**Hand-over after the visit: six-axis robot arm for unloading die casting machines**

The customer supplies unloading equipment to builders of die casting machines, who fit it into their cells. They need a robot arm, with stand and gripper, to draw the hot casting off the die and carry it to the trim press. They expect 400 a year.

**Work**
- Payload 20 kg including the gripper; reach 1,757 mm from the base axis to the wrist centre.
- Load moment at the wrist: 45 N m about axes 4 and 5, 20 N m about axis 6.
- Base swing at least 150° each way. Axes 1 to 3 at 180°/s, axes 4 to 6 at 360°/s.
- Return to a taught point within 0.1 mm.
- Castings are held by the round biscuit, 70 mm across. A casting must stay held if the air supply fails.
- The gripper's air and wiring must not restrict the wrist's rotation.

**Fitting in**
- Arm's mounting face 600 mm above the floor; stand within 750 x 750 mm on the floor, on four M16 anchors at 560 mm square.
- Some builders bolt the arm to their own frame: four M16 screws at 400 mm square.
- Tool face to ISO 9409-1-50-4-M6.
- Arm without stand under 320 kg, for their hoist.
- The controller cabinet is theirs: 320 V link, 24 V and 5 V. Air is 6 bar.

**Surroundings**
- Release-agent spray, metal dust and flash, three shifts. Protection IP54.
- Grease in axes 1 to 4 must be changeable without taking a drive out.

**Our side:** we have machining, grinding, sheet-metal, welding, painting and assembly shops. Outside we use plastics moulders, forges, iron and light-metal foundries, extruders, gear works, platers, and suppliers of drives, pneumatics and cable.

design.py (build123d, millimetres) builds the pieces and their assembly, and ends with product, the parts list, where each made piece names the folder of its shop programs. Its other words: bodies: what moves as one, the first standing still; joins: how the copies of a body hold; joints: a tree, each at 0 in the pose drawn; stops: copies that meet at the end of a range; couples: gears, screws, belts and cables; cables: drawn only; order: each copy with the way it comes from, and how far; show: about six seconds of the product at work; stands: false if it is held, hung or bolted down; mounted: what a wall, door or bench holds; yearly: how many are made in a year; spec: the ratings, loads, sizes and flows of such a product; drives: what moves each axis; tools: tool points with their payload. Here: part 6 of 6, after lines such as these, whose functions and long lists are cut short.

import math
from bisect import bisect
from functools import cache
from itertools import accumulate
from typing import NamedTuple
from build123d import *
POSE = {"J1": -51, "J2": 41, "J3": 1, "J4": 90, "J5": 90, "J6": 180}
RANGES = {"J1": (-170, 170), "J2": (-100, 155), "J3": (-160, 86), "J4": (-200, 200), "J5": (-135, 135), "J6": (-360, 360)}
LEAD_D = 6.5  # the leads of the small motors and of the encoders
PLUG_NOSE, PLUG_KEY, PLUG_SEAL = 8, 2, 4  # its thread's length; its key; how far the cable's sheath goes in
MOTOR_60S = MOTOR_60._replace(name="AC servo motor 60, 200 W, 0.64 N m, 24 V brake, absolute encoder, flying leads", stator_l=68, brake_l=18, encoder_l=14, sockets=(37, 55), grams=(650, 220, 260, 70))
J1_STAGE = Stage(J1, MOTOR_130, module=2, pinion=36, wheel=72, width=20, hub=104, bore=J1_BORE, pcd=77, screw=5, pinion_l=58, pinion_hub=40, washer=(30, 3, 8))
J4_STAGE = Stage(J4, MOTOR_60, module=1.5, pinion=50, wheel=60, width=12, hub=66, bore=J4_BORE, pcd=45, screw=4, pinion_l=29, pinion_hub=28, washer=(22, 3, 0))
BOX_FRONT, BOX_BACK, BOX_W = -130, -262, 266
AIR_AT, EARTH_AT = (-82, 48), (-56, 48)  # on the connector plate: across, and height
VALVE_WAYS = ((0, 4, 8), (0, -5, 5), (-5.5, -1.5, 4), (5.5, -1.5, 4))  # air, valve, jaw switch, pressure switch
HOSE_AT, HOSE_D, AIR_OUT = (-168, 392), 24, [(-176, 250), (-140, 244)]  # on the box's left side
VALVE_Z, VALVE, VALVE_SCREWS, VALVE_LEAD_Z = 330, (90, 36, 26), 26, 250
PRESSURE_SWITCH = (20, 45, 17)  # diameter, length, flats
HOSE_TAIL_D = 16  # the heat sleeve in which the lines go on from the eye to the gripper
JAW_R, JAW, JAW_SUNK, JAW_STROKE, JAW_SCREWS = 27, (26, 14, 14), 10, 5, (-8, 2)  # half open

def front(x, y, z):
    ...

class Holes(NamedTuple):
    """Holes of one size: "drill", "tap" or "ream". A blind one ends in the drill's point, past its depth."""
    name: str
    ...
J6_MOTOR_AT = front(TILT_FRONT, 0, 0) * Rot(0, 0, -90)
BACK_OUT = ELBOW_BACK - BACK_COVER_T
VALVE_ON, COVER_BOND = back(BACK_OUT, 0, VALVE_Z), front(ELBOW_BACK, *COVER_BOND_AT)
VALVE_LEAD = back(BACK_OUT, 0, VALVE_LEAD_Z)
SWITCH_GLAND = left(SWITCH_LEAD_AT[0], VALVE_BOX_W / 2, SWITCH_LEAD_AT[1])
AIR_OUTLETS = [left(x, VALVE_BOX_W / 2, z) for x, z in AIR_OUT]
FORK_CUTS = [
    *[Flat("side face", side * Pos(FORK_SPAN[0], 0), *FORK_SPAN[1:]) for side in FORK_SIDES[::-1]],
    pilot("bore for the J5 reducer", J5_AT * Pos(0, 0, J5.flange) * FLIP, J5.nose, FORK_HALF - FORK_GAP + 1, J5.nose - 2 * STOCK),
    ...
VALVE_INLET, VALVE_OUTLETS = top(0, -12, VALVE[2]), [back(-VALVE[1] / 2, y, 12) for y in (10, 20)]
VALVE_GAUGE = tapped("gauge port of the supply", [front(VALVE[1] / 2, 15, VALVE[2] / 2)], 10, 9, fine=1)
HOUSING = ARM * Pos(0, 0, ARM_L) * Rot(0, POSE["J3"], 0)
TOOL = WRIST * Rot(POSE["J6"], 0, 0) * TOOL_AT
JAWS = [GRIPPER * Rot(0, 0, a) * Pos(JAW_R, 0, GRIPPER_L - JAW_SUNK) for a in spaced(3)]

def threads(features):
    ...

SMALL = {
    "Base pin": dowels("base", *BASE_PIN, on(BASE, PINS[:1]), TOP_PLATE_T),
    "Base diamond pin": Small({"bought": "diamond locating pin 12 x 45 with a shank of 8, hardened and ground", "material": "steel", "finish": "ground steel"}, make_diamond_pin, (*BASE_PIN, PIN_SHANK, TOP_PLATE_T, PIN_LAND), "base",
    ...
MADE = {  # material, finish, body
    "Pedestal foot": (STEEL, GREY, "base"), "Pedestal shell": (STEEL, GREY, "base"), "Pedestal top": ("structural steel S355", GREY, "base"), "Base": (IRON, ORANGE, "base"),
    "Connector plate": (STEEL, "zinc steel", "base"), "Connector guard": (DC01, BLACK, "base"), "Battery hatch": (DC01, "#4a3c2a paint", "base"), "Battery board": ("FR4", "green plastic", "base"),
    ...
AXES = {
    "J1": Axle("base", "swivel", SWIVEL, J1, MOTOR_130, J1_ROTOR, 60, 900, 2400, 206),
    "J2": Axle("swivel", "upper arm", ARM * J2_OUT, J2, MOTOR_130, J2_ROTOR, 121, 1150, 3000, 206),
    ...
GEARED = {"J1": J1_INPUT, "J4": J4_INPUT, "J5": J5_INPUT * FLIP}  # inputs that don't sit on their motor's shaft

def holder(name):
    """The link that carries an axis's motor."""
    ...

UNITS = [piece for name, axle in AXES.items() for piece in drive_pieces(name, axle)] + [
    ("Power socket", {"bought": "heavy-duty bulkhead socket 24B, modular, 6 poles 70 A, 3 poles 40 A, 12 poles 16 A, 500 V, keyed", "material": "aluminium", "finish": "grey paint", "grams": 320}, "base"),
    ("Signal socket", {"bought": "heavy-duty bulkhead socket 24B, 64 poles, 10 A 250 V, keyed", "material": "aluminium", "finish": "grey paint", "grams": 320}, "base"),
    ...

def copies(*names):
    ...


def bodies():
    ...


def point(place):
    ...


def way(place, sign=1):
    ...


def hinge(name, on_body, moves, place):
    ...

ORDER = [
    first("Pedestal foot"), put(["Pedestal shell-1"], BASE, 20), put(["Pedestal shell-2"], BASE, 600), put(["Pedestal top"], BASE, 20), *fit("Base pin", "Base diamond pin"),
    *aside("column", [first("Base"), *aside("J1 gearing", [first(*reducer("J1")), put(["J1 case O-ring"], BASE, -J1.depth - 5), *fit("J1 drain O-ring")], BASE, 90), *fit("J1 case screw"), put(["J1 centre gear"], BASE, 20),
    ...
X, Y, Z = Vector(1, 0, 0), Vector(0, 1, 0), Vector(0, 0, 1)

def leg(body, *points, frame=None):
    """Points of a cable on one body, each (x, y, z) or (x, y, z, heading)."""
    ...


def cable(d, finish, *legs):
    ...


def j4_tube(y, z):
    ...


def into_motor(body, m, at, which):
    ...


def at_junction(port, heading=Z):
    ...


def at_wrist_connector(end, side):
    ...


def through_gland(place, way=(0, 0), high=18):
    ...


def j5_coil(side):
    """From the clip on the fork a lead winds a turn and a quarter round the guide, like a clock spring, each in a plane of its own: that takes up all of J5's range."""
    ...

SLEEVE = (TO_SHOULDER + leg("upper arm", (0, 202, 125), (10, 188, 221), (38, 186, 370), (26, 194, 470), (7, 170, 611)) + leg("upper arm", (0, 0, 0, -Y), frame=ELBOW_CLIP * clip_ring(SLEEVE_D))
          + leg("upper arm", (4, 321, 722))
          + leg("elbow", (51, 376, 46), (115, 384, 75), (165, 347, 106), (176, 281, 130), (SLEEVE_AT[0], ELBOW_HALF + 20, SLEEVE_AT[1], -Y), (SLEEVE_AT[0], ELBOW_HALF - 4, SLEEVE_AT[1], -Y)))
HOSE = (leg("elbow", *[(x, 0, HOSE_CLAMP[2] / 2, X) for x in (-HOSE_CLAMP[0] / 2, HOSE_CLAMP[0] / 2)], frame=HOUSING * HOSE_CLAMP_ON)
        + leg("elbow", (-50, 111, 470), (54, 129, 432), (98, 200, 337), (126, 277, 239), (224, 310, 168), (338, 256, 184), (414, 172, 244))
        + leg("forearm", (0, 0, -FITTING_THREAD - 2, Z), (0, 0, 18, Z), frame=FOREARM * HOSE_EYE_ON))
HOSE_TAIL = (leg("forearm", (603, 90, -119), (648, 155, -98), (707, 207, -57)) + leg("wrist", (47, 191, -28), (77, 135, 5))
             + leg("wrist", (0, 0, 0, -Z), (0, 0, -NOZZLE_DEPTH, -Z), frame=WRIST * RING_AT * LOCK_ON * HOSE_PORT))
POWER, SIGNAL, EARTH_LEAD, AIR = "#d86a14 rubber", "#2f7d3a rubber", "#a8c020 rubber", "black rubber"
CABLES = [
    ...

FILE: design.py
    *[cable(LEAD_D, finish, at_junction(port), leg("elbow", *bow), j4_tube(-4.5, 4.5 * side), leg("forearm", (580, -18, 6 * side), (602, -52, 9 * side)), at_wrist_connector(-1, side))
      for port, finish, side, bow in (("J6 power", POWER, -1, [(1, 3, 216), (33, 6, 186)]), ("J6 encoder", SIGNAL, 1, [(4, 6, 238), (37, -2, 201)]))],
    *[cable(LEAD_D, finish, at_wrist_connector(1, side), j5_coil(side), into_motor("wrist", MOTOR_60S, J6_MOTOR_AT, which)) for which, finish, side in ((0, POWER, -1), (1, SIGNAL, 1))],
    cable(VALVE_WAYS[0][2], AIR, leg("base", (BOX_BACK + 2, *AIR_AT, X), (-190, -46, 48)), SLEEVE, leg("elbow", (56, 38, 157), (6, 31, 191), (-45, 21, 225)),
          through_gland(VALVE_LEAD, VALVE_WAYS[0]), leg("elbow", (-170, 0, 270), (-170, -8, 310)), leg("elbow", (0, 0, -8, -Z), frame=HOUSING * VALVE_ON * VALVE_INLET)),
    cable(VALVE_WAYS[1][2], "grey rubber", at_junction("valve"), leg("elbow", (-92, 14, 314), (-74, 66, 315), (-62, 34, 270)), through_gland(VALVE_LEAD, VALVE_WAYS[1]),
          leg("elbow", (-162, -25, 272), (BACK_OUT - 15, -45, VALVE_Z - 12, Z))),
    cable(VALVE_WAYS[2][2], AIR, at_junction("switch"), leg("elbow", (-29, 19, 287), (-13, 61, 261), (-40, 21, 236)), through_gland(VALVE_LEAD, VALVE_WAYS[2]),
          leg("elbow", (-162, 17, 255), (-152, 45, 290)), through_gland(SWITCH_GLAND), leg("elbow", (-160, 126, 322), (-190, 118, 352)), HOSE, HOSE_TAIL),
    cable(VALVE_WAYS[3][2], "grey rubber", at_junction("pressure"), leg("elbow", (1, 22, 290), (-27, 71, 301), (-64, 30, 275)), through_gland(VALVE_LEAD, VALVE_WAYS[3]),
          leg("elbow", (-160, -1, 303), (-172, 1, 386), (-149, 9, 410)), leg("elbow", (0, 0, PRESSURE_SWITCH[1] - PLUG_SEAL, -Z), frame=HOUSING * VALVE_ON * VALVE_GAUGE.places[0])),
    *[cable(6, AIR, leg("elbow", (0, 0, -6, Z), frame=HOUSING * VALVE_ON * port), through_gland(outlet), leg("elbow", (x - 8, 134, z + 26), (-196, 116, 346)), HOSE, HOSE_TAIL)
      for (x, z), outlet, port in zip(AIR_OUT, AIR_OUTLETS, VALVE_OUTLETS)],
    cable(HOSE_D, AIR, HOSE),
    cable(HOSE_TAIL_D, AIR, HOSE[-1:], HOSE_TAIL),
]


def motor_couple(name):
    """The reducer's input follows its axis."""
    turning = f"{name} input" if name in GEARED else f"{name} rotor"
    return {"follows": turning, "drive": name, "ratio": -AXES[name].ratio, "between": [f"{name} reducer input-1", f"{name} reducer {'case' if name == 'J3' else 'output'}-1"], "unit": True}


DOWELLED = {"Base pin": "Pedestal top", "Base diamond pin": "Pedestal top", "J1 output dowel": "Swivel base", "J2 output dowel": "Upper arm", "J3 output dowel": "Upper arm",
            "J4 output dowel": "J4 output flange", "J5 output dowel": "Tilt housing", "J6 output dowel": "Tool flange", "Gear case diamond pin": "Elbow housing", "J6 drive diamond pin": "Tilt housing",
            "Gear case dowel": "Elbow housing", "Root dowel": "J4 output flange", "Wrist dowel": "Forearm tube", "J6 drive dowel": "Tilt housing", "Tool dowel": "Gripper adapter", "Gripper dowel": "Gripper adapter"}
PLANNED = {"Wrist fork": {"threads": threads(f for f in FORK_CUTS if isinstance(f, Holes) and f.kind == "tap")}}

product = {
    "name": "Six-axis die casting robot",
    "yearly": 400,
    "pieces": {name: {"folder": name.lower().replace(" ", "_"), "material": material, "finish": finish} | PLANNED.get(name, {}) for name, (material, finish, _) in MADE.items()}
    | {name: entry for name, entry, _ in UNITS} | {name: small.bought for name, small in SMALL.items()},
    "bodies": bodies(),
    "joins": [[f"Pedestal shell-{k}", other, "weld"] for k in (1, 2) for other in ("Pedestal foot-1", "Pedestal top-1")]  # MAG fillets
    + [["Pedestal shell-1", "Pedestal shell-2", "weld"], ["J3 cover front-1", "J3 motor cover-1", "weld"]]  # a butt weld, ground flush; TIG along the corners
    + [[pin, f"{piece}-1", "press"] for name, piece in DOWELLED.items() for pin in copies(name)]
    + [["J1 cable tube-1", "Swivel base-1", "press"], ["J4 cable tube-1", "J4 output flange-1", "press"], ["Bearing outer ring-1", "Tilt housing-1", "press"],
       ["J2 lip seal-1", "Swivel base-1", "press"], ["J3 lip seal-1", "J3 seal carrier-1", "press"], ["J4 lip seal-1", "J4 motor plate-1", "press"],
       ["J3 seal carrier-1", "Elbow housing-1", "press"], ["J6 lead guide-1", "Tilt housing-1", "press"], ["J1 tube grommet-1", "J1 cable tube-1", "press"],
       ["J1 tube bush-1", "J1 cable tube-1", "press"]]
    + [[f"{name} motor seal-1", f"{name} motor stator-1", "press"] for name in ("J1", "J2", "J3", "J4", "J6")],
    "joints": [hinge(name, a.on, a.moves, a.place) | {"range": [end - POSE[name] for end in RANGES[name]]} for name, a in AXES.items()]
    + [hinge(f"{name} input", holder(name), f"{name} input", place) for name, place in GEARED.items()]
    + [hinge(f"{name} rotor", holder(name), f"{name} rotor", a.rotor) for name, a in AXES.items()]
    + [{"name": f"jaw {k}", "type": "slide", "on": "flange", "moves": f"jaw {k}", "at": point(jaw), "axis": way(jaw * front(0, 0, 0)), "range": [-JAW_STROKE / 2, JAW_STROKE / 2]} for k, jaw in enumerate(JAWS, 1)],
    "stops": [{"joint": f"jaw {k}", "at": side * JAW_STROKE / 2, "between": [f"Gripper jaw-{k}", "Gripper body-1"]} for k in (1, 2, 3) for side in (-1, 1)],
    "couples": [motor_couple(name) for name in AXES] + [
        {"follows": "J1 rotor", "drive": "J1 input", "ratio": J1_STAGE.wheel / J1_STAGE.pinion, "between": ["J1 pinion-1", "J1 centre gear-1"]},
        {"follows": "J4 rotor", "drive": "J4 input", "ratio": -J4_STAGE.wheel / J4_STAGE.pinion, "between": ["J4 pinion-1", "J4 centre gear-1"]},
        {"follows": "J5 rotor", "drive": "J5 input", "between": ["Motor pulley-1", "Input pulley-1"], "belt": "Timing belt-1"}],
    "drives": [{"joint": name, "by": [f"{name} motor stator-1", f"{name} motor rotor-1"], "rated": a.rated, "peak": a.peak, "speed": a.speed, "brake": True} for name, a in AXES.items()]
    + [{"joint": f"jaw {k}", "by": ["Gripper body-1", f"Gripper jaw-{k}"], "rated": 1660, "peak": 1660, "speed": 40} for k in (1, 2, 3)],
    "tools": [{"on": "Tool flange-1", "at": point(TOOL), "payload_kg": 20}],
    "cables": CABLES,
    "order": ORDER,
    "show": [{"move": {f"jaw {k}": -JAW_STROKE / 2 for k in (1, 2, 3)}, "seconds": 0.4},
             {"move": {"J1": -3, "J6": -20}, "seconds": 0.5},
             {"move": {"J1": 0, "J2": -61, "J3": 60}, "seconds": 1.2},
             {"move": {"J1": 120, "J2": -25, "J3": 10, "J4": -90, "J5": -30, "J6": -90}, "seconds": 1.6},
             {"move": {f"jaw {k}": JAW_STROKE / 2 for k in (1, 2, 3)}, "seconds": 0.4},
             {"move": {"J1": 0, "J2": -61, "J3": 60, "J4": 0, "J5": 0, "J6": 0}, "seconds": 1.4},
             {"move": {"J2": 0, "J3": 0}, "seconds": 1}],
    "stands": False,
    "mounted": ["Pedestal foot-1"],  # by four M16 chemical anchors, which are not drawn
    "spec": {"grams": 273000 + 123000 + 3000,
             "ip": 54, "mates": [["Tool flange-1", "PCD 50"]]},
}
